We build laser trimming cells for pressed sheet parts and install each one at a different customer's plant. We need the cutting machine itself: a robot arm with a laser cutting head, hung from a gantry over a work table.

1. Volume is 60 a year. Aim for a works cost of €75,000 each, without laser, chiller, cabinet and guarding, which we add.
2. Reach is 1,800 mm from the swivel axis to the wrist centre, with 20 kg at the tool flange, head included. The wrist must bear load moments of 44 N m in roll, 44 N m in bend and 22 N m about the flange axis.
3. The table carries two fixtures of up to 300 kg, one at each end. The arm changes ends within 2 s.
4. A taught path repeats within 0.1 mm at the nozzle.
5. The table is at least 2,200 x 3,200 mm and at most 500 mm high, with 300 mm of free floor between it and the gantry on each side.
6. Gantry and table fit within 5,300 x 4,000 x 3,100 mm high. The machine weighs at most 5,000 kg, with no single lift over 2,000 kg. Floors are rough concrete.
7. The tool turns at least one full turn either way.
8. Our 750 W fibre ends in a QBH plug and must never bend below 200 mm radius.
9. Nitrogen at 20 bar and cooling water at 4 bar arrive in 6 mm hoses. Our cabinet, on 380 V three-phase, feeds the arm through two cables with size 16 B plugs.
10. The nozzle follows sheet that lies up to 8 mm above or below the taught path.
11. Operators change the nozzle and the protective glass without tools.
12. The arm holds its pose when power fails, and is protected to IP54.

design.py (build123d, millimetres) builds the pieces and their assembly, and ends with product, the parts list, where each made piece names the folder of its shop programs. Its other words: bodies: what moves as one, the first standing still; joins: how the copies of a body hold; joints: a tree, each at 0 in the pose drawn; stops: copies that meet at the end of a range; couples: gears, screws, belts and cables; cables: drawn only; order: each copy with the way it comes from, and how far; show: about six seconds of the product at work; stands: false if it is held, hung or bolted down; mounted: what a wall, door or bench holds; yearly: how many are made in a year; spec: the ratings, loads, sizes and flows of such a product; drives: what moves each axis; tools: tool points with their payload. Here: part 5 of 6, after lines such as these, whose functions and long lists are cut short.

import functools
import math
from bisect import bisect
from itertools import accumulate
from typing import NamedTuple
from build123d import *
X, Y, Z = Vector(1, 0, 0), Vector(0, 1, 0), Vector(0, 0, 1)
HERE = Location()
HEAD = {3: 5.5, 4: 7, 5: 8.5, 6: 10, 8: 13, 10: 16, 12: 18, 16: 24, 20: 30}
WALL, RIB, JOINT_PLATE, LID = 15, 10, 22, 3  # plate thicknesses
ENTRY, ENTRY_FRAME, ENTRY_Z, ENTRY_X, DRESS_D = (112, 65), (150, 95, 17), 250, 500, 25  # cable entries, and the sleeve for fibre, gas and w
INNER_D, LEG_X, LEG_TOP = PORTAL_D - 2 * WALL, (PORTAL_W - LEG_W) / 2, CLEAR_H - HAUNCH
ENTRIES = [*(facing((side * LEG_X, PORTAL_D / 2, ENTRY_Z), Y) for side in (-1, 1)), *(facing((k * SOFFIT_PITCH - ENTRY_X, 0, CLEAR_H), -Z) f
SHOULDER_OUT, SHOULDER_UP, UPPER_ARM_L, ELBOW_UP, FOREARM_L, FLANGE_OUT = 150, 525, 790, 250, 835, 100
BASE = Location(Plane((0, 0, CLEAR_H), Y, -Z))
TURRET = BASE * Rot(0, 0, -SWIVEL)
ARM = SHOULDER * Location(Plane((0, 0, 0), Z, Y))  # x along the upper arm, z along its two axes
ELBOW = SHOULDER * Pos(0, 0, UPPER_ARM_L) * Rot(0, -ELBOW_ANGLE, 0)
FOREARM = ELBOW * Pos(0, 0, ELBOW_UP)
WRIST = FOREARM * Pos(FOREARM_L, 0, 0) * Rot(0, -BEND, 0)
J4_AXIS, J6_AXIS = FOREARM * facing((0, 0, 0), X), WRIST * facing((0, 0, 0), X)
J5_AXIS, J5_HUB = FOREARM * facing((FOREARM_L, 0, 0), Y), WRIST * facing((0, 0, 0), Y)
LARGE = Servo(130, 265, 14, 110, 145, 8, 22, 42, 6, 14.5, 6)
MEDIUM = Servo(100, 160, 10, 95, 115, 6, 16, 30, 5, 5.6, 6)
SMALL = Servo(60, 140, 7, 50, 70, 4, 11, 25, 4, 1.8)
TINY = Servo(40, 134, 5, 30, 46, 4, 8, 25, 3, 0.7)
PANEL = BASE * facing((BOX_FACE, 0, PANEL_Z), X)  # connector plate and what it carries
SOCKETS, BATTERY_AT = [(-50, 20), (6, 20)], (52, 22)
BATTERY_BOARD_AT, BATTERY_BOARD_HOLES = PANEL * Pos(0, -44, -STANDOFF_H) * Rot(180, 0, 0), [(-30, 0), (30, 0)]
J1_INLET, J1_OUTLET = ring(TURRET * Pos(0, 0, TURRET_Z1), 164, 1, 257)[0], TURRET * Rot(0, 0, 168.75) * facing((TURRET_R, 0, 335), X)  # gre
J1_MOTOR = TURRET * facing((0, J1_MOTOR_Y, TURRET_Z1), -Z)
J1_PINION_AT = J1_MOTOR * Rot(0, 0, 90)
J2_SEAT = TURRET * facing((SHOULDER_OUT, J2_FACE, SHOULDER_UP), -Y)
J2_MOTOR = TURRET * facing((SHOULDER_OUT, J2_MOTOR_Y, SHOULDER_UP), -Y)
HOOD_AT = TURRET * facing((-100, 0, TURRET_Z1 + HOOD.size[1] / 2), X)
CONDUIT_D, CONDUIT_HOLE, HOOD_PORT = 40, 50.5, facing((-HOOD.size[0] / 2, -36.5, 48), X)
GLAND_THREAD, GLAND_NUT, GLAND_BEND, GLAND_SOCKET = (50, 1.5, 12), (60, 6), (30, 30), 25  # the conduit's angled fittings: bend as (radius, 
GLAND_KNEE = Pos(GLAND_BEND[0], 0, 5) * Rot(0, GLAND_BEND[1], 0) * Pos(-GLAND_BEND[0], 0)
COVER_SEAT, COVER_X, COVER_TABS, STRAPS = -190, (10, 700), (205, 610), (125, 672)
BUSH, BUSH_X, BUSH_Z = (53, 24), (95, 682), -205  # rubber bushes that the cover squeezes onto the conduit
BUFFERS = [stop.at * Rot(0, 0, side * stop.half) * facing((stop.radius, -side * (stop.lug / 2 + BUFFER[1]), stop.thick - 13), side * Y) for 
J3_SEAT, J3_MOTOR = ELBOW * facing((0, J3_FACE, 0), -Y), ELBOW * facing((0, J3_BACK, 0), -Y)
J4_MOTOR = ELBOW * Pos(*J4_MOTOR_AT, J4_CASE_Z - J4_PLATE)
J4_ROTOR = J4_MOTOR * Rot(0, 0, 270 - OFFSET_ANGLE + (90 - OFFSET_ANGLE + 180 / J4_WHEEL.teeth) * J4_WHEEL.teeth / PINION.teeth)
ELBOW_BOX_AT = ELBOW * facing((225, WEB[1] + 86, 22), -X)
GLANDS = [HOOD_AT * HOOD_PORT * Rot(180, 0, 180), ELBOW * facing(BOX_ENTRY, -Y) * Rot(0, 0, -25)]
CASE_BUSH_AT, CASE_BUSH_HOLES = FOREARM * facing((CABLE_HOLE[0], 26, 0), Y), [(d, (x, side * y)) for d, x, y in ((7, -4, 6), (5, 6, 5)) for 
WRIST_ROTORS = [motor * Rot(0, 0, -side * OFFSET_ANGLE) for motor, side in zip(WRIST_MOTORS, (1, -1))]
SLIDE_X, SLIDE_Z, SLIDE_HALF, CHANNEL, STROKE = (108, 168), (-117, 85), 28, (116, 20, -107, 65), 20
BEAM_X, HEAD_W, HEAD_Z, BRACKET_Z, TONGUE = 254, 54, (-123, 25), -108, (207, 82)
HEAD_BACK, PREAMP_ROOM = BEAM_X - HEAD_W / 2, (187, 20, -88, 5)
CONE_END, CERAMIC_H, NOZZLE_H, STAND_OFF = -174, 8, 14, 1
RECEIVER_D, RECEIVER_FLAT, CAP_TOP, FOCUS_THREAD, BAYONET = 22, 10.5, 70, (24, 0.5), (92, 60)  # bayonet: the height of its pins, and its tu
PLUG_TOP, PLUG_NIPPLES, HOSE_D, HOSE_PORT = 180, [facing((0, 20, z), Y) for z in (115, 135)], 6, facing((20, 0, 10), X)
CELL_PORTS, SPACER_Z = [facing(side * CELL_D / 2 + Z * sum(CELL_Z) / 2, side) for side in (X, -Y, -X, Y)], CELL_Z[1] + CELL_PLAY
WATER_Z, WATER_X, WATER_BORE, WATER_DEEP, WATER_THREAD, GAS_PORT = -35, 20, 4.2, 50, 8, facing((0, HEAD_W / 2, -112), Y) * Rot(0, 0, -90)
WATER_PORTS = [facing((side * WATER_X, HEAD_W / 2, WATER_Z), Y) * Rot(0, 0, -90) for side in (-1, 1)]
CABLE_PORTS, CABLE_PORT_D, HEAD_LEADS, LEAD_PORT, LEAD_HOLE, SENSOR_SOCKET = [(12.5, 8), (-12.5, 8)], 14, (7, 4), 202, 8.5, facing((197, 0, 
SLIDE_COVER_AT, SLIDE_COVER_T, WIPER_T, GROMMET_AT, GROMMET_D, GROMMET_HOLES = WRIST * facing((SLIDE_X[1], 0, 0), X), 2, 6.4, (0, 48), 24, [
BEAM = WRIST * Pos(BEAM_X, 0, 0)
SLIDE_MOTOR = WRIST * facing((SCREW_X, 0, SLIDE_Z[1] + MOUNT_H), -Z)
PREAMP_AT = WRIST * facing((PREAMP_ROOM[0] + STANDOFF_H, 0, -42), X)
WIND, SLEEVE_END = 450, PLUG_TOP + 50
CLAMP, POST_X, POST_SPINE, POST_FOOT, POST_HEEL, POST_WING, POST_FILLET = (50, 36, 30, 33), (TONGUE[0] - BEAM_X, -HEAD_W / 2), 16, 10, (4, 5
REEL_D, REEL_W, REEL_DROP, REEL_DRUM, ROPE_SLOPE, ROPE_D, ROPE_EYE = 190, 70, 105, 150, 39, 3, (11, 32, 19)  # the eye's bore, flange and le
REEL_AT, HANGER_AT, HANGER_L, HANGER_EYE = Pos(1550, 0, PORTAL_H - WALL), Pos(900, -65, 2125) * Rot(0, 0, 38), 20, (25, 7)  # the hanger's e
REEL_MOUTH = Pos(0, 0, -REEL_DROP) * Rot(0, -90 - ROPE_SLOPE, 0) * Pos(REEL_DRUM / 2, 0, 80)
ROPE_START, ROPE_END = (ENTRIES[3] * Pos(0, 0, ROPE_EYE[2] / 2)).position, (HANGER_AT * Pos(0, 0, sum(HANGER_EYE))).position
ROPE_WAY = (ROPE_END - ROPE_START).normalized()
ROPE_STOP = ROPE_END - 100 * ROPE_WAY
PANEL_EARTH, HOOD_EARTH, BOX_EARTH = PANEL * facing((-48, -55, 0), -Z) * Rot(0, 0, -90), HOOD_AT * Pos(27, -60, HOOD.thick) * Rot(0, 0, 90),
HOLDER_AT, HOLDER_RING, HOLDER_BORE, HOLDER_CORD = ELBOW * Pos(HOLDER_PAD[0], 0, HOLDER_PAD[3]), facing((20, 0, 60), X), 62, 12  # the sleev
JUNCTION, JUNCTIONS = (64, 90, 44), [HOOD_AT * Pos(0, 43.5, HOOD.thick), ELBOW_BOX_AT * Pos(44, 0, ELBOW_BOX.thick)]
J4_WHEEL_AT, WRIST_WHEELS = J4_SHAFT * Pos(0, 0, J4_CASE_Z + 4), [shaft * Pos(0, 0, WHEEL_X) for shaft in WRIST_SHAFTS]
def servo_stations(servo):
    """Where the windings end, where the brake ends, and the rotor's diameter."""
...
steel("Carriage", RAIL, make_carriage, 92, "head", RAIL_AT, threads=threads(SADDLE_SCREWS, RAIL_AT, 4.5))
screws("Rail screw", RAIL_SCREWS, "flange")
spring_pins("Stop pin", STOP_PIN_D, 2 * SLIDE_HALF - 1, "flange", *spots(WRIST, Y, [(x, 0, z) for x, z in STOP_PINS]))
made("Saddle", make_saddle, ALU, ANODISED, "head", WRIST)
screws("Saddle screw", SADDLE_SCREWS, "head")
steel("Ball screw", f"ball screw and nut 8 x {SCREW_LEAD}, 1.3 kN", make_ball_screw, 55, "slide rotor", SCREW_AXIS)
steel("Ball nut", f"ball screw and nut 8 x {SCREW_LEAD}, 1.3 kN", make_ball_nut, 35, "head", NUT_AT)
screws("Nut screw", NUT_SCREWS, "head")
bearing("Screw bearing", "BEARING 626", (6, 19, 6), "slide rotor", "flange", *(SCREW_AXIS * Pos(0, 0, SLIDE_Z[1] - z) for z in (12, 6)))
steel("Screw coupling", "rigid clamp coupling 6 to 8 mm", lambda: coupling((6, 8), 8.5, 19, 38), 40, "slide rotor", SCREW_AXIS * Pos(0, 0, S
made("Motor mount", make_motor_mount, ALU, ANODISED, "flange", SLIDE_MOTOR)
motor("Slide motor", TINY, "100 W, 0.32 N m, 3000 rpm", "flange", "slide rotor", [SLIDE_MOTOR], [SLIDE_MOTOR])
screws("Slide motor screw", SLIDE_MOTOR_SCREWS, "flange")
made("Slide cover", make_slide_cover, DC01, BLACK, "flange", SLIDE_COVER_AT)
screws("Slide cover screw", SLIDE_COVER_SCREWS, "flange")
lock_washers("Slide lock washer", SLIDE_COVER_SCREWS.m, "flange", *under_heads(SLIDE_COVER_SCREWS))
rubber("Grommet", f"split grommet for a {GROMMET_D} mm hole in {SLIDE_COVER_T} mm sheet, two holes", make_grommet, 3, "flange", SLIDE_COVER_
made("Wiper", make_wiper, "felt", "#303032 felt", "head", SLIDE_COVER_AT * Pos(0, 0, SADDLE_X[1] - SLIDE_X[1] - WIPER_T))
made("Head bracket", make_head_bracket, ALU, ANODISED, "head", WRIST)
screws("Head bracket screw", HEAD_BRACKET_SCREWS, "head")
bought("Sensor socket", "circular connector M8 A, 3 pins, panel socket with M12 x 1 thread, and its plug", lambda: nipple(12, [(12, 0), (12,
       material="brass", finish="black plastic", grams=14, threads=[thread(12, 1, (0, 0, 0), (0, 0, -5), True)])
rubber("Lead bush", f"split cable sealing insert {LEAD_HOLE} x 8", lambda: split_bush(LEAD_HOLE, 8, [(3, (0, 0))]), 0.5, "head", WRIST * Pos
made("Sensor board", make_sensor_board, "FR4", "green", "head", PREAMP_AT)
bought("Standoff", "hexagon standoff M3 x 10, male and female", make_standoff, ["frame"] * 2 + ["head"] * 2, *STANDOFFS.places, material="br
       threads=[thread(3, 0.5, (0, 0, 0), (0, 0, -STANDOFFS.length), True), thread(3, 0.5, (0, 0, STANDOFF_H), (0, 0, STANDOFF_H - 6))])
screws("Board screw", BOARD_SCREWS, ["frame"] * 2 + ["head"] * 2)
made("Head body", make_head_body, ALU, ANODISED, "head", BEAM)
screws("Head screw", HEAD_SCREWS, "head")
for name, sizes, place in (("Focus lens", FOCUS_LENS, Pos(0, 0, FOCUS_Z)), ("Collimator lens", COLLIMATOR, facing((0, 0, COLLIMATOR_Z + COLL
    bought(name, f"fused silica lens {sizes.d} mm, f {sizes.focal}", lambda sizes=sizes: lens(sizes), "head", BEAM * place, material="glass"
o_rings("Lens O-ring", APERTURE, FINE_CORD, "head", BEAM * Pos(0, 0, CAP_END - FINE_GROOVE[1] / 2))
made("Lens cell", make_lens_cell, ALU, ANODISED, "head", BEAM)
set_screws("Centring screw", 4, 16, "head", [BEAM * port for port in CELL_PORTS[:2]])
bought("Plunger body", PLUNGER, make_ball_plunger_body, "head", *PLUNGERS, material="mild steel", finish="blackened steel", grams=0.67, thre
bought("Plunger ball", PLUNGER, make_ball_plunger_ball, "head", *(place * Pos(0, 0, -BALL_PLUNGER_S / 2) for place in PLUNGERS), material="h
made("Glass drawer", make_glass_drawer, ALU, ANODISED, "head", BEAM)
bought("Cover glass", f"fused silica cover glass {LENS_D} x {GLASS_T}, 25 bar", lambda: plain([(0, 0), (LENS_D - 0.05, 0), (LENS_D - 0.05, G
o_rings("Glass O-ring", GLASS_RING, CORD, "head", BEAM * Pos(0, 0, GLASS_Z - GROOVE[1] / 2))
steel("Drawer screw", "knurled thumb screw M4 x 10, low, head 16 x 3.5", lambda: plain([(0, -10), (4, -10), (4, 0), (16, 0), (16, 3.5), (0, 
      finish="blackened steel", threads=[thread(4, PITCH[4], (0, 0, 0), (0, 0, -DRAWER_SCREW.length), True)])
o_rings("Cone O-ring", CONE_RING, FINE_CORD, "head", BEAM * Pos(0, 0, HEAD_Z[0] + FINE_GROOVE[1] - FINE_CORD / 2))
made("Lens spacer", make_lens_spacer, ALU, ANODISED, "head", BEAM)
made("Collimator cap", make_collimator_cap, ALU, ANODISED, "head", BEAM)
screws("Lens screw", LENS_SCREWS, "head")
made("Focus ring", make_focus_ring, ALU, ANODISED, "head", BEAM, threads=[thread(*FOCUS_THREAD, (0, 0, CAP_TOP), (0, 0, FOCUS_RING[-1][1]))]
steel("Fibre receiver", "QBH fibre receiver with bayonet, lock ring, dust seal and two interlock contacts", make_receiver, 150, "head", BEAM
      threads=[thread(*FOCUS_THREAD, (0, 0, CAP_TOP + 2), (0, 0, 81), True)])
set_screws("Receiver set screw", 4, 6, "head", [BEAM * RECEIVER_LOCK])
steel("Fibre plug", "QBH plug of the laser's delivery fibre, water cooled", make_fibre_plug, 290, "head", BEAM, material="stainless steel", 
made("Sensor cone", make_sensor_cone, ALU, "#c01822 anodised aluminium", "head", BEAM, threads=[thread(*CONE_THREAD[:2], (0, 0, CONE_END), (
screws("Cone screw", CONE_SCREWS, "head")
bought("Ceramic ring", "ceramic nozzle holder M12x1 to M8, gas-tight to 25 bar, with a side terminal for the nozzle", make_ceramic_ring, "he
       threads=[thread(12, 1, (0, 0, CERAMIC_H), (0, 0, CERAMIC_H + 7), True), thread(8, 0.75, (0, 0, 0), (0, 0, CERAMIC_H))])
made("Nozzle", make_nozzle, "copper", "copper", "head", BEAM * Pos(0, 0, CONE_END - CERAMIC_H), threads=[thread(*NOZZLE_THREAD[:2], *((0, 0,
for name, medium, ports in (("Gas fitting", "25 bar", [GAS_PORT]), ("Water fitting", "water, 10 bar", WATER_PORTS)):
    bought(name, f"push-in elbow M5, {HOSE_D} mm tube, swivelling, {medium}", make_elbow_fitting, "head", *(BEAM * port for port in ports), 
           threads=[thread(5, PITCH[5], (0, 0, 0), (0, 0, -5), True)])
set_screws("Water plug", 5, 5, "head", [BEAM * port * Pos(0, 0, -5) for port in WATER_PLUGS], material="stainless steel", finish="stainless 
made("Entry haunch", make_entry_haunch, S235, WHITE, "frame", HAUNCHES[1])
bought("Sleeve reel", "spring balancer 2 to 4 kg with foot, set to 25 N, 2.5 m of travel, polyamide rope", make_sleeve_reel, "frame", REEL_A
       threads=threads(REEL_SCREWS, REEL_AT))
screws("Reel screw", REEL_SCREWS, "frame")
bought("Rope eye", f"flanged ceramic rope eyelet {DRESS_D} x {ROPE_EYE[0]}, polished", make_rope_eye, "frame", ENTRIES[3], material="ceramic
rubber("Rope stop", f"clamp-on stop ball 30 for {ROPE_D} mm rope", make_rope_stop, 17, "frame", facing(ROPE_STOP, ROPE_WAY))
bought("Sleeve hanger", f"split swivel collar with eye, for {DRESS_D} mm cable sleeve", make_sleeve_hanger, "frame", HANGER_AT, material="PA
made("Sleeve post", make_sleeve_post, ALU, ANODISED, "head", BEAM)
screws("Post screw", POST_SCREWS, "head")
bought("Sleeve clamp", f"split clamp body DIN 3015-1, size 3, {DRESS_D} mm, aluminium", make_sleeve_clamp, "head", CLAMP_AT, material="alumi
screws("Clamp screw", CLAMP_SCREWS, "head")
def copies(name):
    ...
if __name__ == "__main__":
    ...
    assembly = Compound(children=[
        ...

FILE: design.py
        *copies("Table joist"),  # Table joist
        *copies("Table top"),  # Table top
        *copies("Base"),  # Base
        *copies("Base dowel"),  # Base dowel
        *copies("Base bolt"),  # Base bolt
        *copies("Connector plate"),  # Connector plate
        *copies("Panel screw"),  # Panel screw
        *copies("Power socket"),  # Power socket
        *copies("Signal socket"),  # Signal socket
        *copies("Battery box"),  # Battery box
        *copies("Socket screw"),  # Socket screw
        *copies("Earth lug"),  # Earth lug
        *copies("Lock washer"),  # Lock washer
        *copies("Earth screw"),  # Earth screw
        *copies("Battery board"),  # Battery board
        *copies("Guide tube"),  # Guide tube
        *copies("Guide screw"),  # Guide screw
        *copies("J1 reducer case"),  # J1 reducer case
        *copies("J1 reducer carrier"),  # J1 reducer carrier
        *copies("J1 centre gear"),  # J1 centre gear
        *copies("J1 seal"),  # J1 seal
        *copies("J1 O-ring"),  # J1 O-ring
        *copies("Guide O-ring"),  # Guide O-ring
        *copies("Guide seal"),  # Guide seal
        *copies("J1 carrier bolt"),  # J1 carrier bolt
        *copies("J1 case bolt"),  # J1 case bolt
        *copies("J1 stop"),  # J1 stop
        *copies("J1 stop screw"),  # J1 stop screw
        *copies("J1 wheel"),  # J1 wheel
        *copies("J1 wheel screw"),  # J1 wheel screw
        *copies("J1 pinion"),  # J1 pinion
        *copies("J1 set screw"),  # J1 set screw
        *copies("Turret"),  # Turret
        *copies("Large motor stator"),  # Large motor stator
        *copies("Large motor rotor"),  # Large motor rotor
        *copies("Large motor brake"),  # Large motor brake
        *copies("Large motor encoder"),  # Large motor encoder
        *copies("Large motor O-ring"),  # Large motor O-ring
        *copies("J1 motor bolt"),  # J1 motor bolt
        *copies("J2 motor bolt"),  # J2 motor bolt
        *copies("Cable hood"),  # Cable hood
        *copies("Conduit gland"),  # Conduit gland
        *copies("Gland nut"),  # Gland nut
        *copies("Hood screw"),  # Hood screw
        *copies("Motor guard"),  # Motor guard
        *copies("Guard screw"),  # Guard screw
        *copies("Junction block"),  # Junction block
        *copies("Junction screw"),  # Junction screw
        *copies("J2 reducer case"),  # J2 reducer case
        *copies("J2 reducer carrier"),  # J2 reducer carrier
        *copies("J2 input gear"),  # J2 input gear
        *copies("J2 seal"),  # J2 seal
        *copies("J2 O-ring"),  # J2 O-ring
        *copies("J2 case bolt"),  # J2 case bolt
        *copies("J2 arm bolt"),  # J2 arm bolt
        *copies("J2 gear screw"),  # J2 gear screw
        *copies("J2 stop"),  # J2 stop
        *copies("J2 stop bolt"),  # J2 stop bolt
        *copies("Buffer"),  # Buffer
        *copies("Upper arm"),  # Upper arm
        *copies("Hub cap"),  # Hub cap
        *copies("Carrier O-ring"),  # Carrier O-ring
        *copies("Cap O-ring"),  # Cap O-ring
        *copies("Cap screw"),  # Cap screw
        *copies("Grease nipple"),  # Grease nipple
        *copies("Cable cover"),  # Cable cover
        *copies("Conduit bush"),  # Conduit bush
        *copies("Cover screw"),  # Cover screw
        *copies("Cover strap"),  # Cover strap
        *copies("Strap screw"),  # Strap screw
        *copies("Cover lock washer"),  # Cover lock washer
        *copies("Elbow housing"),  # Elbow housing
        *copies("J3 reducer case"),  # J3 reducer case
        *copies("J3 reducer carrier"),  # J3 reducer carrier
        *copies("J3 input gear"),  # J3 input gear
        *copies("J3 seal"),  # J3 seal
        *copies("J3 O-ring"),  # J3 O-ring
        *copies("J3 case bolt"),  # J3 case bolt
        *copies("J3 arm bolt"),  # J3 arm bolt
        *copies("J3 gear screw"),  # J3 gear screw
        *copies("J3 stop"),  # J3 stop
        *copies("J3 stop bolt"),  # J3 stop bolt
        *copies("Medium motor stator"),  # Medium motor stator
        *copies("Medium motor rotor"),  # Medium motor rotor
        *copies("Medium motor brake"),  # Medium motor brake
        *copies("Medium motor encoder"),  # Medium motor encoder
        *copies("Medium motor O-ring"),  # Medium motor O-ring
        *copies("J3 motor bolt"),  # J3 motor bolt
        *copies("Small motor stator"),  # Small motor stator
        *copies("Small motor rotor"),  # Small motor rotor
        *copies("Small motor brake"),  # Small motor brake
        *copies("Small motor encoder"),  # Small motor encoder
        *copies("Motor pinion"),  # Motor pinion
        *copies("Pinion set screw"),  # Pinion set screw
        *copies("Wheel pin"),  # Wheel pin
        *copies("J4 gear case"),  # J4 gear case
        *copies("Grease plug"),  # Grease plug
        *copies("J4 motor plate"),  # J4 motor plate
        *copies("Plate dowel"),  # Plate dowel
        *copies("J4 case screw"),  # J4 case screw
        *copies("J4 motor screw"),  # J4 motor screw
        *copies("J4 wheel"),  # J4 wheel
        *copies("J4 hypoid pinion"),  # J4 hypoid pinion
        *copies("J4 nut"),  # J4 nut
        *copies("Shaft shim"),  # Shaft shim
        *copies("J4 ring gear"),  # J4 ring gear
        *copies("J4 ring screw"),  # J4 ring screw
        *copies("Shaft bearing inner"),  # Shaft bearing inner
        *copies("Shaft bearing outer"),  # Shaft bearing outer
        *copies("J4 spindle"),  # J4 spindle
        *copies("J4 bearing inner"),  # J4 bearing inner
        *copies("J4 bearing outer"),  # J4 bearing outer
        *copies("J4 bearing screw"),  # J4 bearing screw
        *copies("J4 rear seal"),  # J4 rear seal
        *copies("J4 front seal"),  # J4 front seal
        *copies("J4 cap"),  # J4 cap
        *copies("J4 cap screw"),  # J4 cap screw
        *copies("Elbow box"),  # Elbow box
        *copies("Box nut"),  # Box nut
        *copies("Box screw"),  # Box screw
        *copies("Eye bolt"),  # Eye bolt
        *copies("Dress holder"),  # Dress holder
        *copies("Holder screw"),  # Holder screw
        *copies("Forearm"),  # Forearm
        *copies("Forearm bolt"),  # Forearm bolt
        *copies("Forearm dowel"),  # Forearm dowel
        *copies("Case bush"),  # Case bush
        *copies("Forearm cover"),  # Forearm cover
        *copies("Cover plug"),  # Cover plug
        *copies("Case screw"),  # Case screw
        *copies("Motor bracket"),  # Motor bracket
        *copies("Bracket screw"),  # Bracket screw
        *copies("Bracket dowel"),  # Bracket dowel
        *copies("Wrist motor screw"),  # Wrist motor screw
        *copies("Wrist wheel"),  # Wrist wheel
        *copies("Drive shaft"),  # Drive shaft
        *copies("Shaft coupling"),  # Shaft coupling
        *copies("Pinion block"),  # Pinion block
        *copies("Block screw"),  # Block screw
        *copies("Block dowel"),  # Block dowel
        *copies("Drive bearing inner"),  # Drive bearing inner
        *copies("Drive bearing outer"),  # Drive bearing outer
        *copies("Needle bearing"),  # Needle bearing
        *copies("Thrust bearing outer"),  # Thrust bearing outer
        *copies("Thrust bearing inner"),  # Thrust bearing inner
        *copies("Pinion shim"),  # Pinion shim
        *copies("Pinion nut"),  # Pinion nut
        *copies("J5 hypoid pinion"),  # J5 hypoid pinion
        *copies("J5 ring gear"),  # J5 ring gear
        *copies("J6 hypoid pinion"),  # J6 hypoid pinion
        *copies("J6 ring gear"),  # J6 ring gear
        *copies("J5 ring screw"),  # J5 ring screw
        *copies("Ring dowel"),  # Ring dowel
        *copies("Cross key"),  # Cross key
        *copies("Ring washer"),  # Ring washer
        *copies("J6 ring screw"),  # J6 ring screw
        *copies("J5 bearing inner"),  # J5 bearing inner
        *copies("J5 bearing outer"),  # J5 bearing outer
        *copies("J5 seal"),  # J5 seal
        *copies("J5 retainer"),  # J5 retainer
        *copies("Retainer screw"),  # Retainer screw
        *copies("J5 spindle"),  # J5 spindle
        *copies("J5 hub screw"),  # J5 hub screw
        *copies("Wrist body"),  # Wrist body
        *copies("Wrist sleeve"),  # Wrist sleeve
        *copies("Sleeve O-ring"),  # Sleeve O-ring
        *copies("Mitre pinion"),  # Mitre pinion
        *copies("Mitre gear"),  # Mitre gear
        *copies("Mitre screw"),  # Mitre screw
        *copies("J6 bearing inner"),  # J6 bearing inner
        *copies("J6 bearing outer"),  # J6 bearing outer
        *copies("J6 seal"),  # J6 seal
        *copies("J6 cap"),  # J6 cap
        *copies("J6 cap screw"),  # J6 cap screw
        *copies("Tool flange"),  # Tool flange
        *copies("Flange pin"),  # Flange pin
        *copies("Head adapter"),  # Head adapter
        *copies("Adapter screw"),  # Adapter screw
        *copies("Flange bush"),  # Flange bush
        *copies("Slide base"),  # Slide base
        *copies("Slide screw"),  # Slide screw
        *copies("Rail"),  # Rail
        *copies("Carriage"),  # Carriage
        *copies("Rail screw"),  # Rail screw
        *copies("Stop pin"),  # Stop pin
        *copies("Saddle"),  # Saddle
        *copies("Saddle screw"),  # Saddle screw
        *copies("Ball screw"),  # Ball screw
        *copies("Ball nut"),  # Ball nut
        *copies("Nut screw"),  # Nut screw
        *copies("Screw bearing inner"),  # Screw bearing inner
        *copies("Screw bearing outer"),  # Screw bearing outer
        *copies("Screw coupling"),  # Screw coupling
        *copies("Motor mount"),  # Motor mount
        *copies("Slide motor stator"),  # Slide motor stator
        *copies("Slide motor rotor"),  # Slide motor rotor
        *copies("Slide motor brake"),  # Slide motor brake
        *copies("Slide motor encoder"),  # Slide motor encoder
        *copies("Slide motor screw"),  # Slide motor screw
        *copies("Slide cover"),  # Slide cover
        *copies("Slide cover screw"),  # Slide cover screw
        *copies("Slide lock washer"),  # Slide lock washer
        *copies("Grommet"),  # Grommet
        *copies("Wiper"),  # Wiper
        *copies("Head bracket"),  # Head bracket

        *copies("Head bracket screw"),  # Head bracket screw
        *copies("Sensor socket"),  # Sensor socket
        *copies("Lead bush"),  # Lead bush
        *copies("Sensor board"),  # Sensor board
        *copies("Standoff"),  # Standoff
        *copies("Board screw"),  # Board screw
        *copies("Head body"),  # Head body
        *copies("Head screw"),  # Head screw
        *copies("Focus lens"),  # Focus lens
        *copies("Collimator lens"),  # Collimator lens
        *copies("Lens O-ring"),  # Lens O-ring
        *copies("Lens cell"),  # Lens cell
        *copies("Centring screw"),  # Centring screw
        *copies("Plunger body"),  # Plunger body
        *copies("Plunger ball"),  # Plunger ball
        *copies("Glass drawer"),  # Glass drawer
        *copies("Cover glass"),  # Cover glass
        *copies("Glass O-ring"),  # Glass O-ring
        *copies("Drawer screw"),  # Drawer screw
        *copies("Cone O-ring"),  # Cone O-ring
        *copies("Lens spacer"),  # Lens spacer
        *copies("Collimator cap"),  # Collimator cap
        *copies("Lens screw"),  # Lens screw
        *copies("Focus ring"),  # Focus ring
        *copies("Fibre receiver"),  # Fibre receiver
        *copies("Receiver set screw"),  # Receiver set screw
        *copies("Fibre plug"),  # Fibre plug
        *copies("Sensor cone"),  # Sensor cone
        *copies("Cone screw"),  # Cone screw
        *copies("Ceramic ring"),  # Ceramic ring
        *copies("Nozzle"),  # Nozzle
        *copies("Gas fitting"),  # Gas fitting
        *copies("Water fitting"),  # Water fitting
        *copies("Water plug"),  # Water plug
        *copies("Entry haunch"),  # Entry haunch
        *copies("Sleeve reel"),  # Sleeve reel
        *copies("Reel screw"),  # Reel screw
        *copies("Rope eye"),  # Rope eye
        *copies("Rope stop"),  # Rope stop
        *copies("Sleeve hanger"),  # Sleeve hanger
        *copies("Sleeve post"),  # Sleeve post
        *copies("Post screw"),  # Post screw
        *copies("Sleeve clamp"),  # Sleeve clamp
        *copies("Clamp screw"),  # Clamp screw
    ])


# ---- Joints, joins, cables and the order of assembly


def every(*names):
    """Copies by name: "Pin" is all of them, "Pin-2" that one."""
    return [copy for name in names for copy in ([f"{name}-{k + 1}" for k in range(len(PARTS[name][2]))] if name in PARTS else [name])]


def some(name, *numbers):
    return [f"{name}-{k}" for k in numbers]


def point(frame, at=(0, 0, 0)):
    return [round(v, 3) for v in (frame * Pos(*at)).position]


def way(frame, direction=Z):
    return [round(v, 6) for v in ((frame * Pos(*direction)).position - frame.position).normalized()]


def hinge(name, on, moves, frame, span=None, at=(0, 0, 0)):
    return {"name": name, "type": "hinge", "on": on, "moves": moves, "at": point(frame, at), "axis": way(frame), **({"range": span} if span else {})}


def put(frame, direction, travel, *names):
    return {"put": every(*names), "from": way(frame, direction), "travel": travel}


def put_along(frame, moves, *names):
    """Several straight moves, from its place outward: (direction, travel)."""
    return {"put": every(*names), "path": [[travel * v for v in way(frame, direction)] for direction, travel in moves]}


def group(name, first, *steps):
    return {"group": name, "steps": [{"put": every(*first)}, *steps]}


def reducer(joint):
    return group(f"{joint} reducer", [f"{joint} reducer case", f"{joint} reducer carrier"], {"put": every(f"{joint} O-ring"), "in_place": "opened"})


def stop_group(joint, *buffers):
    return group(f"{joint} stop", [f"{joint} stop"], *(put(BUFFERS[k - 1], Z, 20, f"Buffer-{k}") for k in buffers))


def box_group(name, piece, frame, k):
    """The hood or the elbow box, with its conduit fitting, earth screw and junction block."""
    return group(name, [piece], put(GLANDS[k - 1], Z, 20, f"Conduit gland-{k}"), put(GLANDS[k - 1], -Z, 12, f"Gland nut-{k}"), *(put(frame, Z, 100, f"{part}-{k + 4}") for part in ("Earth lug", "Lock washer", "Earth screw")),
                 put(frame, Z, 100, f"Junction block-{k}"), put(frame, Z, 100, *some("Junction screw", 2 * k - 1, 2 * k)))


def rings(name, *numbers):
    return [f"{name} {ring}-{k}" for k in numbers or (1,) for ring in ("inner", "outer")]


def motor_parts(name, k=1):
    return [f"{name} {part}-{k}" for part in ("stator", "rotor", "brake", "encoder")]


def small_motor(k, rotor):
    return group(f"small motor {k}", motor_parts("Small motor", k), put(rotor, Z, 30, f"Motor pinion-{k}"), put(rotor, -X, 10, f"Pinion set screw-{k}"))


def joined(kind, firsts, seconds):
    return [[a, b, kind] for a in every(*firsts) for b in every(*seconds)]


def paired(kind, firsts, seconds):
    return [[a, b, kind] for a, b in zip(every(*firsts), every(*seconds), strict=True)]


def via(body, frame, *marks):
    """Points of a cable in a link's frame, each with the way that the cable runs there."""
    return [[body, point(frame, at), way(frame, Vector(direction))] for at, direction in marks]


def cable(d, *runs, finish="black rubber"):
    return {"d": d, "finish": finish, "through": [mark for run in runs for mark in run]}


def power_plug(body, frame, servo):
    return via(body, frame, (servo_plug(servo) + Vector(0, 0.07 * servo.width, -0.12 * servo.width), Z))


def encoder_plug(body, frame, servo):
    brake, d = servo_stations(servo)[1], min(0.8 * servo.width + 4, servo.pcd - HEAD[servo.m] - 2)
    return via(body, frame, ((0, -0.6 * d, brake - 2 - 0.1 * d), Y))


# Supply, all from the cabinet through the base's two sockets; the cabinet takes 380 V three-phase and holds the breakers and fuses:
#   servo power, 200 V three-phase from the six-axis amplifier: J1 and J2 35 A peak each, J3 18 A, J4 to J6 8 A each; the height controller gives the slide 3 A
#   brakes, 24 V 4 A from the stop board, two cores in each motor's power lead; the two-channel stop buttons open its contactors, which cut servo power, drop the brakes and inhibit the laser
#   encoders, 5 V 1.5 A and a serial pair each, from the amplifier; 6 V from the battery box through the battery board keeps their counts
#   earth, from the power socket to the connector plate, to the hood and the elbow box, and by a core of each power lead to its motor's frame; each foot and the table have an earth screw for a 6 mm2 bond
#   gap sensor board, 12 V 20 mA from the height controller; its frequency returns in the head lead, whose screen earths the head; the nozzle's lead is a guarded coaxial one
# The power and signal trunks pass J1 to the turret's junction block, which feeds J1 and J2; the conduit goes on to the elbow's block, which feeds J3 to J6 and the head.
# The slide motor has one lead for power, brake and encoder. Where they twist through J1, J4 and J6, the leads are loose greased cores, tied at both ends; each bundle is drawn as one cable
# One sleeve brings from the laser, the gas valve and the chiller: the 750 W fibre, whose interlock pair the locked QBH plug closes; nitrogen at 20 bar; and cooling water, out and back, at 4 bar
def trunk(d, socket, y):
    return cable(d, via("frame", PANEL, ((*socket, -10), -Z)), via("frame", BASE, ((50, y + socket[0] / 5, 135), (-1, -socket[0] / 160, 0.6)), ((0, y, 215), Z), ((0, y, 300), Z)),
                 via("turret", TURRET, ((0, y, 372), Z), ((12, y, 446), Z), ((-7, 1.2 * y, 490), (-1, 0, 1)), ((TURRET_BLOCK_X, 1.4 * y, 508), -X)))


def turret_lead(d, start, marks, plug):
    """From the turret's junction block to a motor's plug."""
    return cable(d, via("turret", TURRET, ((TURRET_BLOCK_X, *start), X), *marks), plug)


def elbow_lead(d, start, marks, plug):
    return cable(d, via("elbow", ELBOW, ((ELBOW_BLOCK_X, *start), -X), *marks), plug)


def through_j4(angle):
    """From the elbow's junction block round the back of J4 and through its bore; six leads lie round one line, this one at `angle`."""
    side, last, marks = Vector(0, 8, 0).rotate(Axis.X, angle), X, []
    ahead = via("forearm", FOREARM, (Vector(225, 0, 0) + side, X))
    for at, direction in [((78, 0, ELBOW_UP), X), ((32, 16, 249), (1, -1, 0.1)), ((14, 62, 236), (0, -1, 0.5)), ((40, 110, 180), (-0.6, -0.4, 1)), ((112, 129, 80), (-0.8, -0.1, 1)), ((ELBOW_BLOCK_X, 132, 44), -X)]:
        direction = Vector(direction)
        if direction != last:
            side = side.rotate(Axis((0, 0, 0), last.cross(direction)), last.get_angle(direction))
        marks, last = [(Vector(at) + side, direction), *marks], direction
    return via("elbow", ELBOW, *marks) + ahead


def wrist_motor_leads(stator, side):
    (_, (x0, z0)), (_, (x1, z1)) = CASE_BUSH_HOLES[1::2]
    bush = lambda x, z: via("forearm", CASE_BUSH_AT, ((x, -side * z, 0), Z), ((x, -side * z, 8), Z))
    marks = lambda *rows: via("forearm", FOREARM, *(((x, y, side * z), (u, v, side * w)) for (x, y, z), (u, v, w) in rows))
    return [cable(7, through_j4(side * 30), marks(((270, -4, 5), (1, 0.1, 0))), bush(x0, z0), marks(((309, 89, 24), (0.8, 1, 0.5)), ((350, 107, 35), (1, 0, 0))), power_plug("forearm", stator, SMALL)),
            cable(5, through_j4(side * 90), marks(((276, -11, 11), (1, 0, 0))), bush(x1, z1), marks(((314, 80, 15), (0.4, 1, 0.4)), ((323, 94, 23), (1, 0.8, 0.8)), ((339, 99, 33), (1, 0, 0.3))))]

def head_lead(k):
    """Along the forearm's tube, through the hollow wrist, across the slide's channel and out through its cover."""
    (y, z), (out, _), side = CABLE_PORTS[k], GROMMET_HOLES[k], -SIDES[k]
    return (through_j4(side * 150) + via("forearm", FOREARM, ((290, -20, side * 4), X), ((450, -12, side * 4), (1, 0.1, 0)), ((610, 10, side * 4), (1, 0.15, 0)), ((720, 26 + side * 3, side * 3), X))
            + via("wrist", WRIST, ((20, side * 4, 0), X))
            + via("flange", WRIST, ((FLANGE_OUT, y, z), X), ((112, y, z), X), ((140, side * 10, 28), (0.3, 0, 1)), *(((x, out, GROMMET_AT[1]), X) for x in (SLIDE_X[1], SLIDE_X[1] + 4))))


def hose_end(place, direction):
    return via("head", BEAM * place, ((0, 0, 0), direction))


def hose(start, marks, end, finish="blue plastic"):
    return cable(HOSE_D, start, via("head", BEAM, *marks), end, finish=finish)


TURRET_BLOCK_X, ELBOW_BLOCK_X = point(TURRET.inverse() * JUNCTIONS[0], (0, 0, JUNCTION[2]))[0], point(ELBOW.inverse() * JUNCTIONS[1], (0, 0, JUNCTION[2]))[0]
EARTH_WIRE, LUG_END, DRESS_BEND = "#7db020 plastic", (18, 0, 2.75), 230
# The sleeve's loop between haunch and hanger, which follows the hanger as the rope runs out
DRESS_LOOP = [((1410, -10, 1915), (0.1, -0.1, -1)), ((1475, -25, 1465), -Z), ((1375, 10, 1240), (-1, 0.3, -0.8)), ((1215, 70, 1190), (-1, 0.4, 0.1)), ((1080, 120, 1255), (-1, 0.4, 1)), ((1000, 155, 1470), Z),
              ((1080, 140, 1865), (0.1, -0.1, 1)), ((1045, 70, 2045), (-0.6, -0.8, 1))]
CABLES = [
    trunk(18, SOCKETS[0], -10), trunk(13, SOCKETS[1], 10),
    cable(4, via("frame", PANEL, ((*BATTERY_AT, -30), -Z), ((36, -10, -58), (-0.3, -1, 0.1))), via("frame", BATTERY_BOARD_AT, ((20, 0, 8), -Z)), finish="red plastic"),
    cable(4, via("frame", BATTERY_BOARD_AT, ((-20, 0, 8), Z)), via("frame", PANEL, ((-7, -28, -39), (0.7, 1, 0)), ((SOCKETS[1][0], -12, -10), Z)), finish="red plastic"),
    cable(4, via("frame", PANEL_EARTH, (LUG_END, (1, 0, 0.6))), via("frame", PANEL, ((-48, -28, -28), -Z), ((-52, -8, -54), Y), ((SOCKETS[0][0] - 9, 11, -10), Z)), finish=EARTH_WIRE),
    turret_lead(10, (22, 528), [((28, 20, 568), (1, 0.4, 0.7)), ((90, 107, 611), Y), ((33, 193, 593), (-1, 0.2, -0.8))], power_plug("turret", J1_MOTOR, LARGE)),
    turret_lead(6, (8, 528), [((32, 14, 591), (0.6, 0.5, 1)), ((76, 135, 637), Y), ((33, 218, 614), (-1, -0.1, -0.4))], encoder_plug("turret", J1_MOTOR, LARGE)),
    turret_lead(10, (-8, 528), [((24, 14, 492), (0.9, 0.5, -1)), ((77, 42, 415), (1, 0.7, -0.6)), ((107, 173, 366), (0.4, 1, 0.2)), ((139, 208, 415), (0.4, -0.2, 1))], power_plug("turret", J2_MOTOR, LARGE)),
    turret_lead(6, (-22, 528), [((22, 6, 476), (0.8, 0.5, -1)), ((79, 43, 393), (1, 0.5, -0.4)), ((137, 175, 380), (0.3, 1, 0.3))], encoder_plug("turret", J2_MOTOR, LARGE)),
    # The corrugated conduit is locked in its two fittings and held by the arm's two bushes; its cores go on from each fitting, and an earth wire from the hood's or the box's earth screw, to the junction block
    cable(CONDUIT_D, via("turret", GLANDS[0] * GLAND_KNEE, ((0, 0, 0), Z), ((0, 0, GLAND_SOCKET), Z)), via("turret", TURRET, ((-63, -216, 353), (0.3, -1, -0.4)), ((3, -292, 340), (1, -0.5, 0.2)), ((107, -293, 384), (1, 0.6, 0.6))),
          via("upper arm", ARM, ((-56, -16, -228), (1, 0.6, 0.7)), *(((x, 0, z), X) for x, z in [(COVER_X[0], -208), (BUSH_X[0], BUSH_Z), (200, -210), (590, -210), (BUSH_X[1], BUSH_Z), (COVER_X[1], BUSH_Z)])),
          via("upper arm", TURRET, ((-259, -273, 1215), (-0.2, -1, 0.4))), via("elbow", TURRET, ((-348, -353, 1251), (-1, -0.1, 0.2)), ((-500, -239, 1269), (-0.1, 1, 0.1))),
          via("elbow", GLANDS[1] * GLAND_KNEE, ((0, 0, GLAND_SOCKET), -Z), ((0, 0, 0), -Z))),
    *(cable(d, via("turret", GLANDS[0] * GLAND_KNEE, ((*at, 0), -Z)), via("turret", TURRET, (bend, (-0.2, 1, 0.5)), ((*end, 461), (0, 0.4, 1))))
      for d, at, bend, end in ((14, (6, 4), (-58, -7, 431), (-66, 22)), (10, (-7, -6), (-61, -31, 439), (-64, -12)))),
    *(cable(d, via("elbow", GLANDS[1] * GLAND_KNEE, ((*at, 0), -Z)), via("elbow", ELBOW, ((190, 32, z), (0.2, 1, 0)), ((205, 100, z), Y))) for d, at, z in ((14, (8, 0), 6), (10, (3, 12), 21))),
    cable(4, via("turret", HOOD_EARTH, (LUG_END, X)), via("turret", TURRET, ((-88, 27, 461), Z)), finish=EARTH_WIRE),
    cable(4, via("elbow", BOX_EARTH, (LUG_END, X)), via("elbow", ELBOW, ((215, 102, -20), (0, 1, 1))), finish=EARTH_WIRE),
    elbow_lead(9, (150, -8), [((100, 168, -34), (-1, 0.3, -0.4)), ((34, 165, -54), (-1, -0.5, -0.2))], power_plug("elbow", J3_MOTOR, MEDIUM)),
    elbow_lead(6, (150, 8), [((109, 152, -30), (-0.9, 0.2, -1)), ((40, 168, -92), (-1, -0.1, -0.1))], encoder_plug("elbow", J3_MOTOR, MEDIUM)),
    elbow_lead(7, (114, -8), [((123, 63, -39), (0, -1, 0.1)), ((140, 31, -19), (1, -0.4, 1))], power_plug("elbow", J4_MOTOR, SMALL)),
    elbow_lead(5, (114, 8), [((119, 93, -19), (-0.8, -1, -0.7)), ((107, 48, -26), (0, -1, 0.5)), ((141, 16, -21), (1, 0.2, 0))], encoder_plug("elbow", J4_MOTOR, SMALL)),
    *(lead for stator, side in zip(WRIST_STATORS, (1, -1)) for lead in wrist_motor_leads(stator, side)),
    cable(HEAD_LEADS[0], head_lead(0), via("flange", WRIST, ((197, 15, 64), (0.6, 0.7, 1)), ((200, 30, 112), Z), ((208, 29, 220), Z), ((176, 26, 252), -X)), power_plug("flange", SLIDE_MOTOR, TINY)),
    cable(HEAD_LEADS[1], head_lead(1), via("flange", WRIST, ((195, -40, 66), (0, -0.6, 1))), via("head", WRIST, ((193, -21, 109), (0.2, 1, 0))), via("head", WRIST * SENSOR_SOCKET, ((0, 0, 36), -Z))),
    cable(HEAD_LEADS[1], via("head", WRIST * SENSOR_SOCKET, ((0, 0, -5), -Z)), via("head", WRIST, ((200, 0, 4), (0.4, 0, -1)), ((204, 0, -10), -Z)), via("head", PREAMP_AT, ((0, 19, 1.6), (0, -1, -0.8)))),
    cable(3, via("head", PREAMP_AT, ((0, -14, 1.6), (0, -1, 1))), via("head", WRIST, ((205, 0, -72), -Z), ((LEAD_PORT, 0, PREAMP_ROOM[2]), -Z), ((LEAD_PORT, 0, BRACKET_Z), -Z), ((213, 0, -158), (0.6, 0, -1)),
                                                                      ((BEAM_X - 10, 0, CONE_END - CERAMIC_H / 2), X))),
    # The sleeve runs up the right leg and out of the haunch, hangs in a loop to its hanger, slides through the elbow's ring and arches down into the clamp on the head
    cable(DRESS_D, via("frame", ENTRIES[1], ((0, 0, ENTRY_FRAME[2]), -Z), ((0, 0, 0), -Z)),
          via("frame", HERE, ((LEG_X, 66, 330), (0, -1, 1)), ((LEG_X, -20, 520), (0, -0.1, 1)), ((LEG_X, -30, 1000), Z), ((LEG_X, 0, 2045), Z), ((1925, 0, 2225), (-1, 0, 1)), ((1750, 0, 2300), -X),
              ((1575, 0, 2225), (-1, 0, -1))),
          via("frame", ENTRIES[4], ((0, 0, -WALL), Z), ((0, 0, ENTRY_FRAME[2]), Z)), via("frame", HERE, *DRESS_LOOP),
          via("frame", HANGER_AT, *(((side * HANGER_L / 2, 0, 0), -X) for side in (1, -1))), via("frame", HERE, ((710, -200, 2040), (-1, -0.6, -1))),
          via("elbow", HERE, ((185, -490, 1500), (-1, -0.6, -0.8))), via("elbow", HOLDER_AT, (HOLDER_RING.position, (1, -0.5, 0.2))), via("elbow", HERE, ((-15, -815, 1320), (0.1, -1, -0.1))),
          via("head", BEAM, *(((DRESS_BEND * (math.cos(a) - 1), 0, SLEEVE_END + CLAMP[2] + DRESS_BEND * math.sin(a)), (math.sin(a), 0, -math.cos(a))) for a in (math.pi / 2, math.pi / 4, 0)), ((0, 0, SLEEVE_END), -Z)),
          finish="grey plastic"),
    cable(ROPE_D, via("frame", REEL_AT * REEL_MOUTH, ((0, 0, 0), Z)), via("frame", ENTRIES[3], ((8, 0, -1), (-1, 0, 0.8))),
          via("frame", HERE, *((at, ROPE_WAY) for at in (ROPE_START, ROPE_STOP, ROPE_END))), finish="white plastic"),
    cable(8, via("head", BEAM, ((0, 0, SLEEVE_END), -Z), ((0, 0, PLUG_TOP), -Z)), finish="yellow plastic"),
    hose(hose_end(Pos(-6, 4, SLEEVE_END), -Z), [((-12, 22, 140), (0, 0.1, -1)), ((0, 37, 30), -Z)], hose_end(GAS_PORT * HOSE_PORT, -Z), "black plastic"),
    hose(hose_end(Pos(0, 8, SLEEVE_END), -Z), [((0, 46, 165), (0, 0.1, -1)), ((0, 39, 142), (0, -1, -1))], hose_end(PLUG_NIPPLES[1], -Z)),
    hose(hose_end(PLUG_NIPPLES[0], Z), [((-4, 40, 107), (-0.4, 1, -1)), ((-14, 48, 75), (-0.3, 0, -1))], hose_end(WATER_PORTS[0] * HOSE_PORT, -Z)),
    hose(hose_end(WATER_PORTS[1] * HOSE_PORT, Z), [((16, 26, 140), (-0.1, -0.2, 1))], hose_end(Pos(6, 4, SLEEVE_END), Z)),
]

# Seams are MAG fillet welds, ground flush outside; the joint plates and the robot's pad are machined after welding. The sleeve is set with retaining compound.
# The conduit bushes have no screws of their own: the cover's channel squeezes them by 1 mm a side, listed as a clamp
JOINS = [
    *(join for k in (1, 2) for join in (
        *joined("weld", [f"Foot plate-{k}"], [f"Leg back-{k}", f"Leg face-{k}", *some("Leg side", 2 * k - 1, 2 * k)]),
        *joined("weld", [f"Leg back-{k}", f"Leg face-{k}"], some("Leg side", 2 * k - 1, 2 * k) + [f"Leg cap-{k}"]),
        *joined("weld", [f"Leg back-{k}", *some("Leg side", 2 * k - 1, 2 * k)], some("Leg rib", 3 * k - 2, 3 * k - 1, 3 * k)),
        *joined("weld", some("Leg side", 2 * k - 1, 2 * k), [f"Leg cap-{k}"]),
        *joined("weld", [f"Beam soffit-{k}"], some("Beam rib", 2 * k - 1, 2 * k) + ["Robot pad-1"]))),
    *joined("weld", ["Beam face"], ["Beam top", "Beam end", "Beam flange", "Haunch", "Entry haunch", "Beam soffit", "Robot pad"]),
    *joined("weld", ["Beam face-1", "Beam top"], ["Beam rib", "Pad rib"]), *joined("weld", ["Beam top"], ["Beam end"]), *joined("weld", ["Robot pad"], ["Pad rib"]), *paired("weld", ["Beam end"], ["Beam flange"]),
    *paired("weld", ["Table sole"], ["Table leg"]), *paired("weld", ["Table leg"], some("Long rail", 1, 1, 2, 2)), *paired("weld", ["Table leg"], some("Short rail", 1, 2, 1, 2)),
    *joined("weld", ["Long rail"], ["Table joist"]), *joined("weld", ["Table top"], ["Long rail", "Short rail", "Table joist"]),
    *paired("press", ["Leg dowel"], some("Leg cap", 1, 1, 2, 2)), *joined("press", ["Base dowel"], ["Robot pad"]), *joined("press", ["Flange pin"], ["Tool flange"]), *joined("press", ["Stop pin"], ["Slide base"]),
    *paired("press", ["J1 seal", "Guide seal", "J2 seal", "J3 seal", "J4 rear seal", "J4 front seal", "J5 seal", "J6 seal"],
            ["J1 reducer case", "Turret", "J2 reducer case", "J3 reducer case", "Elbow housing", "J4 cap", "Forearm", "J6 cap"]),
    *paired("press", ["Plate dowel", "Forearm dowel", "Bracket dowel", "Block dowel", "Ring dowel"], ["J4 gear case"] * 2 + ["J4 spindle"] + ["Forearm"] * 4 + ["J5 spindle"] * 2),
    *joined("press", ["J6 ring gear", "Cross key"], ["Mitre pinion"]), *joined("press", ["Case bush"], ["Forearm"]),
    *paired("press", ["Shaft bearing inner", "Shaft bearing outer"], ["J4 hypoid pinion"] * 2 + ["Mitre pinion"] * 2 + ["J4 gear case"] * 2 + ["J5 spindle"] * 2),
    *paired("press", ["Drive bearing inner", "Drive bearing outer"], ["Drive shaft"] + ["Motor bracket"] * 2), *joined("press", ["Needle bearing"], ["Pinion block"]),
    *paired("press", ["Wheel pin"] * 2, ["J4 wheel", "Wrist wheel", "J4 hypoid pinion", "Drive shaft"]), *joined("glue", ["Wrist sleeve"], ["Wrist body"]),
    *joined("snap", ["Grommet"], ["Slide cover"]), *paired("press", ["Flange bush", "Lead bush", "Rope eye"], ["Head adapter", "Head bracket", "Cable entry-4"]), *joined("clamp", ["Conduit bush"], ["Cable cover"]),
    *joined("press", ["Screw bearing inner"], ["Ball screw"]), *joined("press", ["Screw bearing outer"], ["Slide base"]),
    *paired("glue", ["Wiper", "Focus lens"], ["Head bracket", "Lens cell"]),
    *paired("clamp", ["Shaft coupling"] * 2 + ["Screw coupling"] * 2, ["Drive shaft", "J5 hypoid pinion", "J6 hypoid pinion", "Ball screw", "Slide motor rotor"]),
]

ORDER = [
    *(step for k in (1, 2) for step in (
        put(HERE, Z, 50, f"Foot plate-{k}"), put(HERE, Z, 50, f"Leg back-{k}"), put(HERE, -Y, 520, *some("Leg side", 2 * k - 1, 2 * k)),
        put(HERE, -Y, 520, *some("Leg rib", 3 * k - 2, 3 * k - 1, 3 * k), f"Leg cap-{k}"), put(HERE, -Y, 50, f"Leg face-{k}"))),
    group("beam", ["Beam face-1"], *(put(HERE, -Y, 520, name) for name in ("Beam top", "Beam end", "Beam flange", "Robot pad", "Beam soffit", "Haunch", "Entry haunch", "Beam rib", "Pad rib")), put(HERE, -Y, 50, "Beam face-2")),
    put(HERE, Z, 60, "Leg dowel"), put(HERE, Z, 100, "@beam"), put(HERE, Z, 900, "Leg bolt"),
    put_along(HERE, [(-Z, 10), (X, LEG_X - REEL_AT.position.X), (Z, 250)], "Sleeve reel"), put(HERE, Z, 30, "Reel screw"), put(HERE, Z, 30, "Hatch"),
    put(HERE, Z, 30, *some("Lock washer", *range(7, 15))), put(HERE, Z, 30, "Hatch screw"),
    *(step for k, entry in enumerate(ENTRIES) for step in (put(entry, Z, 20, f"Cable entry-{k + 1}"), put(entry, Z, 30, *some("Entry screw", *range(4 * k + 1, 4 * k + 5))))),
    put(ENTRIES[3], Z, 30, "Rope eye"), put(HERE, Z, 20, *some("Earth lug", 1, 2)), put(HERE, Z, 20, *some("Lock washer", 1, 2)), put(HERE, Z, 20, *some("Earth screw", 1, 2)),
    group("J1", ["J1 reducer case", "J1 reducer carrier", "J1 centre gear"], put(BASE, -Z, 30, "J1 seal"), put(BASE, Z, 30, "J1 wheel"), put(BASE, Z, 30, "J1 wheel screw"), put(BASE, Z, 40, "J1 O-ring"), put(BASE, Z, 60, "Turret"),
          put(BASE, -Z, 100, "J1 case bolt"), put(BASE, -Z, 20, "J1 stop-2"), put(BASE, -Z, 40, *some("J1 stop screw", 3, 4)),
          put(BASE, -Z, 20, "Guide O-ring"), put(BASE, -Z, 60, "Base"), put(BASE, -Z, 260, "J1 carrier bolt"), put(BASE, -Z, 400, "Guide tube"), put(BASE, -Z, 260, "Guide screw"), put(BASE, Z, 30, "Guide seal"),
          put(BASE, -Y, 30, "J1 stop-1"), put(BASE, Z, 40, *some("J1 stop screw", 1, 2)), put(BASE, Z, 20, "Grease nipple-3"), put(J1_OUTLET, Z, 20, "Grease plug-2")),
    put(BASE, Z, 50, "Base dowel"), put(BASE, Z, 100, "@J1"), put(BASE, Z, 80, "Base bolt"),
    group("panel", ["Connector plate"], put(PANEL, Z, 60, "Power socket", "Signal socket", "Battery box"), put(PANEL, Z, 20, "Socket screw"), put(PANEL, -Z, 20, *some("Standoff", 1, 2)),
          put(PANEL, -Z, 20, "Earth lug-4"), put(PANEL, -Z, 20, "Lock washer-4"), put(PANEL, -Z, 20, "Earth screw-4"), put(PANEL, -Z, 40, "Battery board"), put(PANEL, -Z, 20, *some("Board screw", 1, 2))),
    put(PANEL, Z, 80, "@panel"), put(PANEL, Z, 30, "Panel screw"),
    group("J1 motor", motor_parts("Large motor", 1), put(J1_MOTOR, Z, 50, "Large motor O-ring-1"), put(J1_MOTOR, Z, 50, "J1 pinion"), put(J1_PINION_AT, -X, 15, "J1 set screw")), put(BASE, Z, 60, "@J1 motor"), put(BASE, Z, 40, "J1 motor bolt"),
    reducer("J2"), put(J2_SEAT, Z, 60, "@J2 reducer"), put(J2_SEAT, Z, 30, "J2 seal"), put(J2_SEAT, Z, 50, "J2 case bolt"),
    stop_group("J2", 1, 2), put(J2_SEAT, Z, 60, "@J2 stop"), put(J2_SEAT, Z, 200, "J2 stop bolt"),
    group("J2 motor", motor_parts("Large motor", 2), put(J2_MOTOR, Z, 50, "Large motor O-ring-2"), put(J2_MOTOR, Z, 50, "J2 input gear"), put(J2_MOTOR, Z, 60, "J2 gear screw")), put(J2_MOTOR, -Z, 130, "@J2 motor"),
    put(J2_MOTOR, -Z, 300, "J2 motor bolt"), put(J2_MOTOR, -Z, 300, "Grease plug-3"),
    box_group("hood", "Cable hood", HOOD_AT, 1),
    put(BASE, Z, 40, "@hood"), put(BASE, Z, 20, *some("Lock washer", 15, 16)), put(BASE, Z, 20, "Hood screw"), put(TURRET, -X, 150, "Motor guard"), put(BASE, Z, 20, "Guard screw"),
    put(ARM, -Z, 20, "Carrier O-ring-1"), put(ARM, -Z, 40, "Upper arm"), put(ARM, -Z, 130, "J2 arm bolt"),
    group("J4 spindle", ["J4 spindle"], put(J4_AXIS, Z, 20, "Forearm dowel"), put(J4_AXIS, Z, 60, *rings("J4 bearing")), put(J4_AXIS, -Z, 90, "J4 ring gear"), put(J4_AXIS, -Z, 70, "J4 ring screw")),
    small_motor(1, J4_ROTOR),
    group("J4 motor", ["J4 motor plate"], put(ELBOW, -Z, 40, "@small motor 1"), put(ELBOW, -Z, 30, "J4 motor screw")),
    group("J4 pinion", ["J4 hypoid pinion"], put(ELBOW, -Z, 80, "Shaft shim-1"), put(ELBOW, -Z, 80, *rings("Shaft bearing", 2))),
    group("J4 cartridge", ["J4 gear case"], put(ELBOW, -Z, 40, *rings("Shaft bearing", 1)), put(ELBOW, Z, 80, "@J4 pinion"), put(ELBOW, -Z, 40, "J4 nut"), put(ELBOW, -Z, 40, "J4 wheel"), put(ELBOW, -X, 60, "Wheel pin-1"),
          put(ELBOW, -X, 15, "Grease plug-1"), put(ELBOW, X, 15, "Grease plug-7"), put(ELBOW, -Z, 20, "Plate dowel"), put(ELBOW, -Z, 30, "@J4 motor")),
    group("J3 motor", motor_parts("Medium motor"), put(J3_MOTOR, Z, 40, "Medium motor O-ring"), put(J3_MOTOR, Z, 40, "J3 input gear"), put(J3_MOTOR, Z, 70, "J3 gear screw")),
    box_group("box", "Elbow box", ELBOW_BOX_AT, 2), stop_group("J3", 3, 4),
    reducer("J3"),
    group("elbow", ["Elbow housing"], put(J3_SEAT, Z, 60, "@J3 reducer"), put(J3_SEAT, Z, 30, "J3 seal"), put(J3_SEAT, Z, 40, "J3 case bolt"), put(J3_SEAT, Z, 20, "Carrier O-ring-2"),
          put(J3_SEAT, Z, 40, "@J3 stop"), put(J3_SEAT, Z, 50, "J3 stop bolt"), put(ELBOW, Y, 20, "Grease nipple-4"), put(ELBOW, -Y, 20, "Grease plug-5"),
          put(J4_AXIS, Z, 130, "J4 rear seal"), put(J4_AXIS, Z, 130, "@J4 spindle"), put(J4_AXIS, Z, 50, "J4 bearing screw"), put(J4_AXIS, Z, 50, "J4 cap"), put(J4_AXIS, Z, 30, "J4 cap screw"), put(J4_AXIS, Z, 30, "J4 front seal"),
          put(ELBOW, -Z, 80, "@J4 cartridge"), put(ELBOW, -Z, 60, "J4 case screw"), put(J3_MOTOR, -Z, 100, "@J3 motor"), put(J3_MOTOR, -Z, 40, "J3 motor bolt"), put(J3_MOTOR, -Z, 40, "Grease plug-4"),
          put(ELBOW, X, 120, "@box"), put(ELBOW, -Y, 60, "Box screw"), put_along(ELBOW, [(Y, 12), (-X, 80)], "Box nut"), put(ELBOW, Y, 30, "Eye bolt"), put(ELBOW, Z, 20, "Dress holder"), put(ELBOW, Z, 30, "Holder screw")),
    put(ARM, Z, 40, "@elbow"), put(ARM, -Z, 90, "J3 arm bolt"), put(ARM, -Z, 60, "Cap O-ring"), put(ARM, -Z, 60, "Hub cap"), put(ARM, -Z, 60, "Cap screw"), put(ARM, -Z, 60, *some("Grease nipple", 1, 2)),
    group("cable cover", ["Cable cover"], put(ARM, Z, 50, "Conduit bush")), put(ARM, -Z, 30, "@cable cover"), put(ARM, -Z, 60, *some("Cover lock washer", 1, 2, 3, 4)), put(ARM, -Z, 60, "Cover screw"),
    put(ARM, -Z, 60, "Cover strap"), put(ARM, -Z, 60, *some("Cover lock washer", 5, 6, 7, 8)), put(ARM, -Z, 60, "Strap screw"),
    put(J4_AXIS, Z, 30, "Forearm"), put(J4_AXIS, -Z, 150, "Forearm bolt"), put(FOREARM, Y, 80, "Case bush", "Bracket dowel", "Block dowel"),
    put(J5_AXIS, Z, 40, *rings("J5 bearing")), put(J5_AXIS, Z, 40, "J5 retainer"), put(J5_AXIS, Z, 40, "Retainer screw"), put(J5_AXIS, -Z, 20, "J5 seal"),
    group("mitre pinion", ["Mitre pinion"], put(J5_AXIS, Z, 50, *rings("Shaft bearing", 3))),
    group("J5 spindle", ["J5 spindle"], put(J5_AXIS, Z, 20, *rings("Shaft bearing", 4)), put(J5_AXIS, -Z, 50, "@mitre pinion"),
          put(J5_AXIS, Z, 20, "Ring dowel", "Shaft shim-2"), put(J5_HUB, X, 6, "Cross key")),
    group("mitre gear", ["Mitre gear"], put(J6_AXIS, Z, 10, "Sleeve O-ring")),
    group("tool flange", ["Tool flange"], put(J6_AXIS, -Z, 20, *rings("J6 bearing")), put(J6_AXIS, -Z, 20, "@mitre gear"), put(J6_AXIS, -Z, 50, "Mitre screw")),
    group("wrist", ["Wrist body"], put(J6_AXIS, Z, 70, "Wrist sleeve"), put(J5_AXIS, Z, 40, "@J5 spindle"), put(J5_AXIS, Z, 30, "J5 hub screw"), put(J6_AXIS, Z, 70, "@tool flange"), put(J6_AXIS, Z, 40, "J6 cap"),
          put(J6_AXIS, Z, 30, "J6 cap screw"), put(J6_AXIS, Z, 30, "J6 seal"), put(WRIST, -Y, 15, "Grease plug-6")),
    put(J5_AXIS, -Z, 50, "@wrist"), put(J5_AXIS, Z, 40, "J5 ring gear"), put(J5_AXIS, Z, 40, "J5 ring screw"), put(J5_AXIS, Z, 40, "J6 ring gear"), put(J5_AXIS, Z, 20, "Ring washer"), put(J5_AXIS, Z, 30, "J6 ring screw"),
    small_motor(2, WRIST_ROTORS[0]), small_motor(3, WRIST_ROTORS[1]),
    group("pinion block", ["Pinion block"], put(J4_AXIS, -Z, 20, *some("Needle bearing", 1, 2)), put(J4_AXIS, Z, 20, *some("Needle bearing", 3, 4)), put(J4_AXIS, Z, 20, *rings("Thrust bearing", 3, 4)),
          put(J4_AXIS, Z, 10, "Pinion shim"), put(J4_AXIS, Z, 90, "J5 hypoid pinion", "J6 hypoid pinion"), put(J4_AXIS, -Z, 40, *rings("Thrust bearing", 1, 2)), put(J4_AXIS, -Z, 30, "Pinion nut"), put(J4_AXIS, -Z, 30, "Shaft coupling")),
    # Each drive shaft is pressed into its bearing on the bench, with the inner ring on a hollow anvil. A sleeve over the shaft then presses the outer ring into the bracket, while the shaft's end slides into its wheel.
    *(group(f"drive shaft {k}", [f"Drive shaft-{k}"], put(J4_AXIS, -Z, 40, *rings("Drive bearing", k))) for k in (1, 2)),
    group("wrist drive", ["Motor bracket"], *(step for k in (1, 2) for step in (put(FOREARM, Y, 50, f"Wrist wheel-{k}"), put(J4_AXIS, Z, 60, f"@drive shaft {k}"))),
          *(put(wheel, -X, 30, f"Wheel pin-{k}") for k, wheel in zip((2, 3), WRIST_WHEELS)), put(J4_AXIS, -Z, 40, "@small motor 2"), put(J4_AXIS, -Z, 40, "@small motor 3"),
          put(J4_AXIS, -Z, 30, "Wrist motor screw"), put(J4_AXIS, Z, 30, "@pinion block")),
    put(FOREARM, Y, 80, "@wrist drive"), put(FOREARM, Y, 80, "Bracket screw"), put(FOREARM, Y, 50, "Block screw"), put(FOREARM, Y, 40, "Forearm cover"), put(FOREARM, Y, 40, "Case screw", "Cover plug"),
    put(WRIST, X, 20, "Flange pin"), put(WRIST, X, 20, "Head adapter"), put(WRIST, X, 20, "Adapter screw", "Flange bush"), put(WRIST, X, 20, "Slide base"), put(WRIST, X, 80, "Slide screw"),
    put(WRIST, X, 70, "Rail", "Carriage"), put(WRIST, X, 80, *some("Rail screw", 1, 2, 3)),
    {**put(WRIST, X, 80, "Rail screw-4"), "aside": {"Carriage-1": [40 * v for v in way(WRIST)]}},
    group("saddle", ["Saddle"], put(WRIST, Z, 60, "Ball screw", "Ball nut"), put(WRIST, Z, 20, "Nut screw")),
    put_along(WRIST, [(-Z, 39), (X, 60)], "@saddle"), put(WRIST, X, 60, "Saddle screw"), put(WRIST, -Y, 70, "Stop pin"),
    put(WRIST, Z, 40, *rings("Screw bearing", 1)), put(WRIST, Z, 40, *rings("Screw bearing", 2)), put(WRIST, Z, 30, "Motor mount"), put(WRIST, Z, 60, "Screw coupling"),
    put(WRIST, Z, 40, *motor_parts("Slide motor")), put(WRIST, Z, 80, "Slide motor screw"),
    group("slide cover", ["Slide cover"], put(WRIST, X, 10, "Grommet")), put(WRIST, X, 20, "@slide cover"), put(WRIST, X, 20, "Slide lock washer"), put(WRIST, X, 20, "Slide cover screw"),
    group("head bracket", ["Head bracket"], put(WRIST, -X, 10, "Wiper"), put(WRIST, Z, 20, "Sensor socket"), put(WRIST, -Z, 15, "Lead bush")),
    put(WRIST, X, 20, "@head bracket"), put(WRIST, X, 70, "Head bracket screw"), put(WRIST, X, 60, *some("Standoff", 3, 4)), put(WRIST, X, 50, "Sensor board"), put(WRIST, X, 50, *some("Board screw", 3, 4)),
    group("lens cell", ["Lens cell"], put(WRIST, Z, 15, "Focus lens")), group("receiver", ["Fibre receiver"], put(WRIST, -Z, 40, "Focus ring")),
    group("drawer", ["Glass drawer"], put(WRIST, -Z, 25, "Cover glass"), put(WRIST, -Z, 25, "Glass O-ring")),
    group("head", ["Head body"], *(put(WRIST, Z, 150, name) for name in ("@lens cell", "Lens spacer", "Collimator lens", "Lens O-ring", "Collimator cap", "Lens screw", "@receiver")), put(WRIST, Y, 20, "Receiver set screw"),
          *(step for k in (1, 2) for step in (put(BEAM * CELL_PORTS[k - 1], Z, 20, f"Centring screw-{k}"), put(BEAM * CELL_PORTS[k + 1], Z, 20, f"Plunger body-{k}", f"Plunger ball-{k}"))),
          *(put(WRIST, -Z, 30, name) for name in ("Cone O-ring", "Sensor cone", "Cone screw", "Ceramic ring", "Nozzle")),
          put(WRIST, Y, 15, "Gas fitting", "Water fitting"), put(WRIST, X, 15, "Water plug-1"), put(WRIST, -X, 15, "Water plug-2")),
    put(WRIST, X, 20, "@head"), put(WRIST, X, 70, "Head screw"), put(WRIST, X, 55, "@drawer"), put(WRIST, X, 20, "Drawer screw"),
    {**put(WRIST, Z, 60, "Fibre plug"), "turn": {"at": point(BEAM), "axis": way(BEAM), "angle": BAYONET[1]}},
    put(WRIST, Z, 20, "Sleeve post"), put(WRIST, Z, 30, "Post screw"), put(WRIST, X, 30, "Sleeve clamp"), put(WRIST, X, 60, "Clamp screw"), put(HERE, -Z, 50, "Sleeve hanger", "Rope stop"),
    group("table", ["Table top"], put(HERE, -Z, 250, "Table leg"), put(HERE, -Z, 250, "Long rail", "Short rail"), put(HERE, -Z, 250, "Table joist"), put(HERE, -Z, 30, "Table sole"),
          put(HERE, -Z, 20, "Earth lug-3"), put(HERE, -Z, 20, "Lock washer-3"), put(HERE, -Z, 20, "Earth screw-3")),
    put(HERE, -Y, 2200, "@table"),
]

BODIES = {}

for name, (_, _, places) in PARTS.items():
    for k, (body, _) in enumerate(places):
        BODIES.setdefault(body, []).append(f"{name}-{k + 1}")
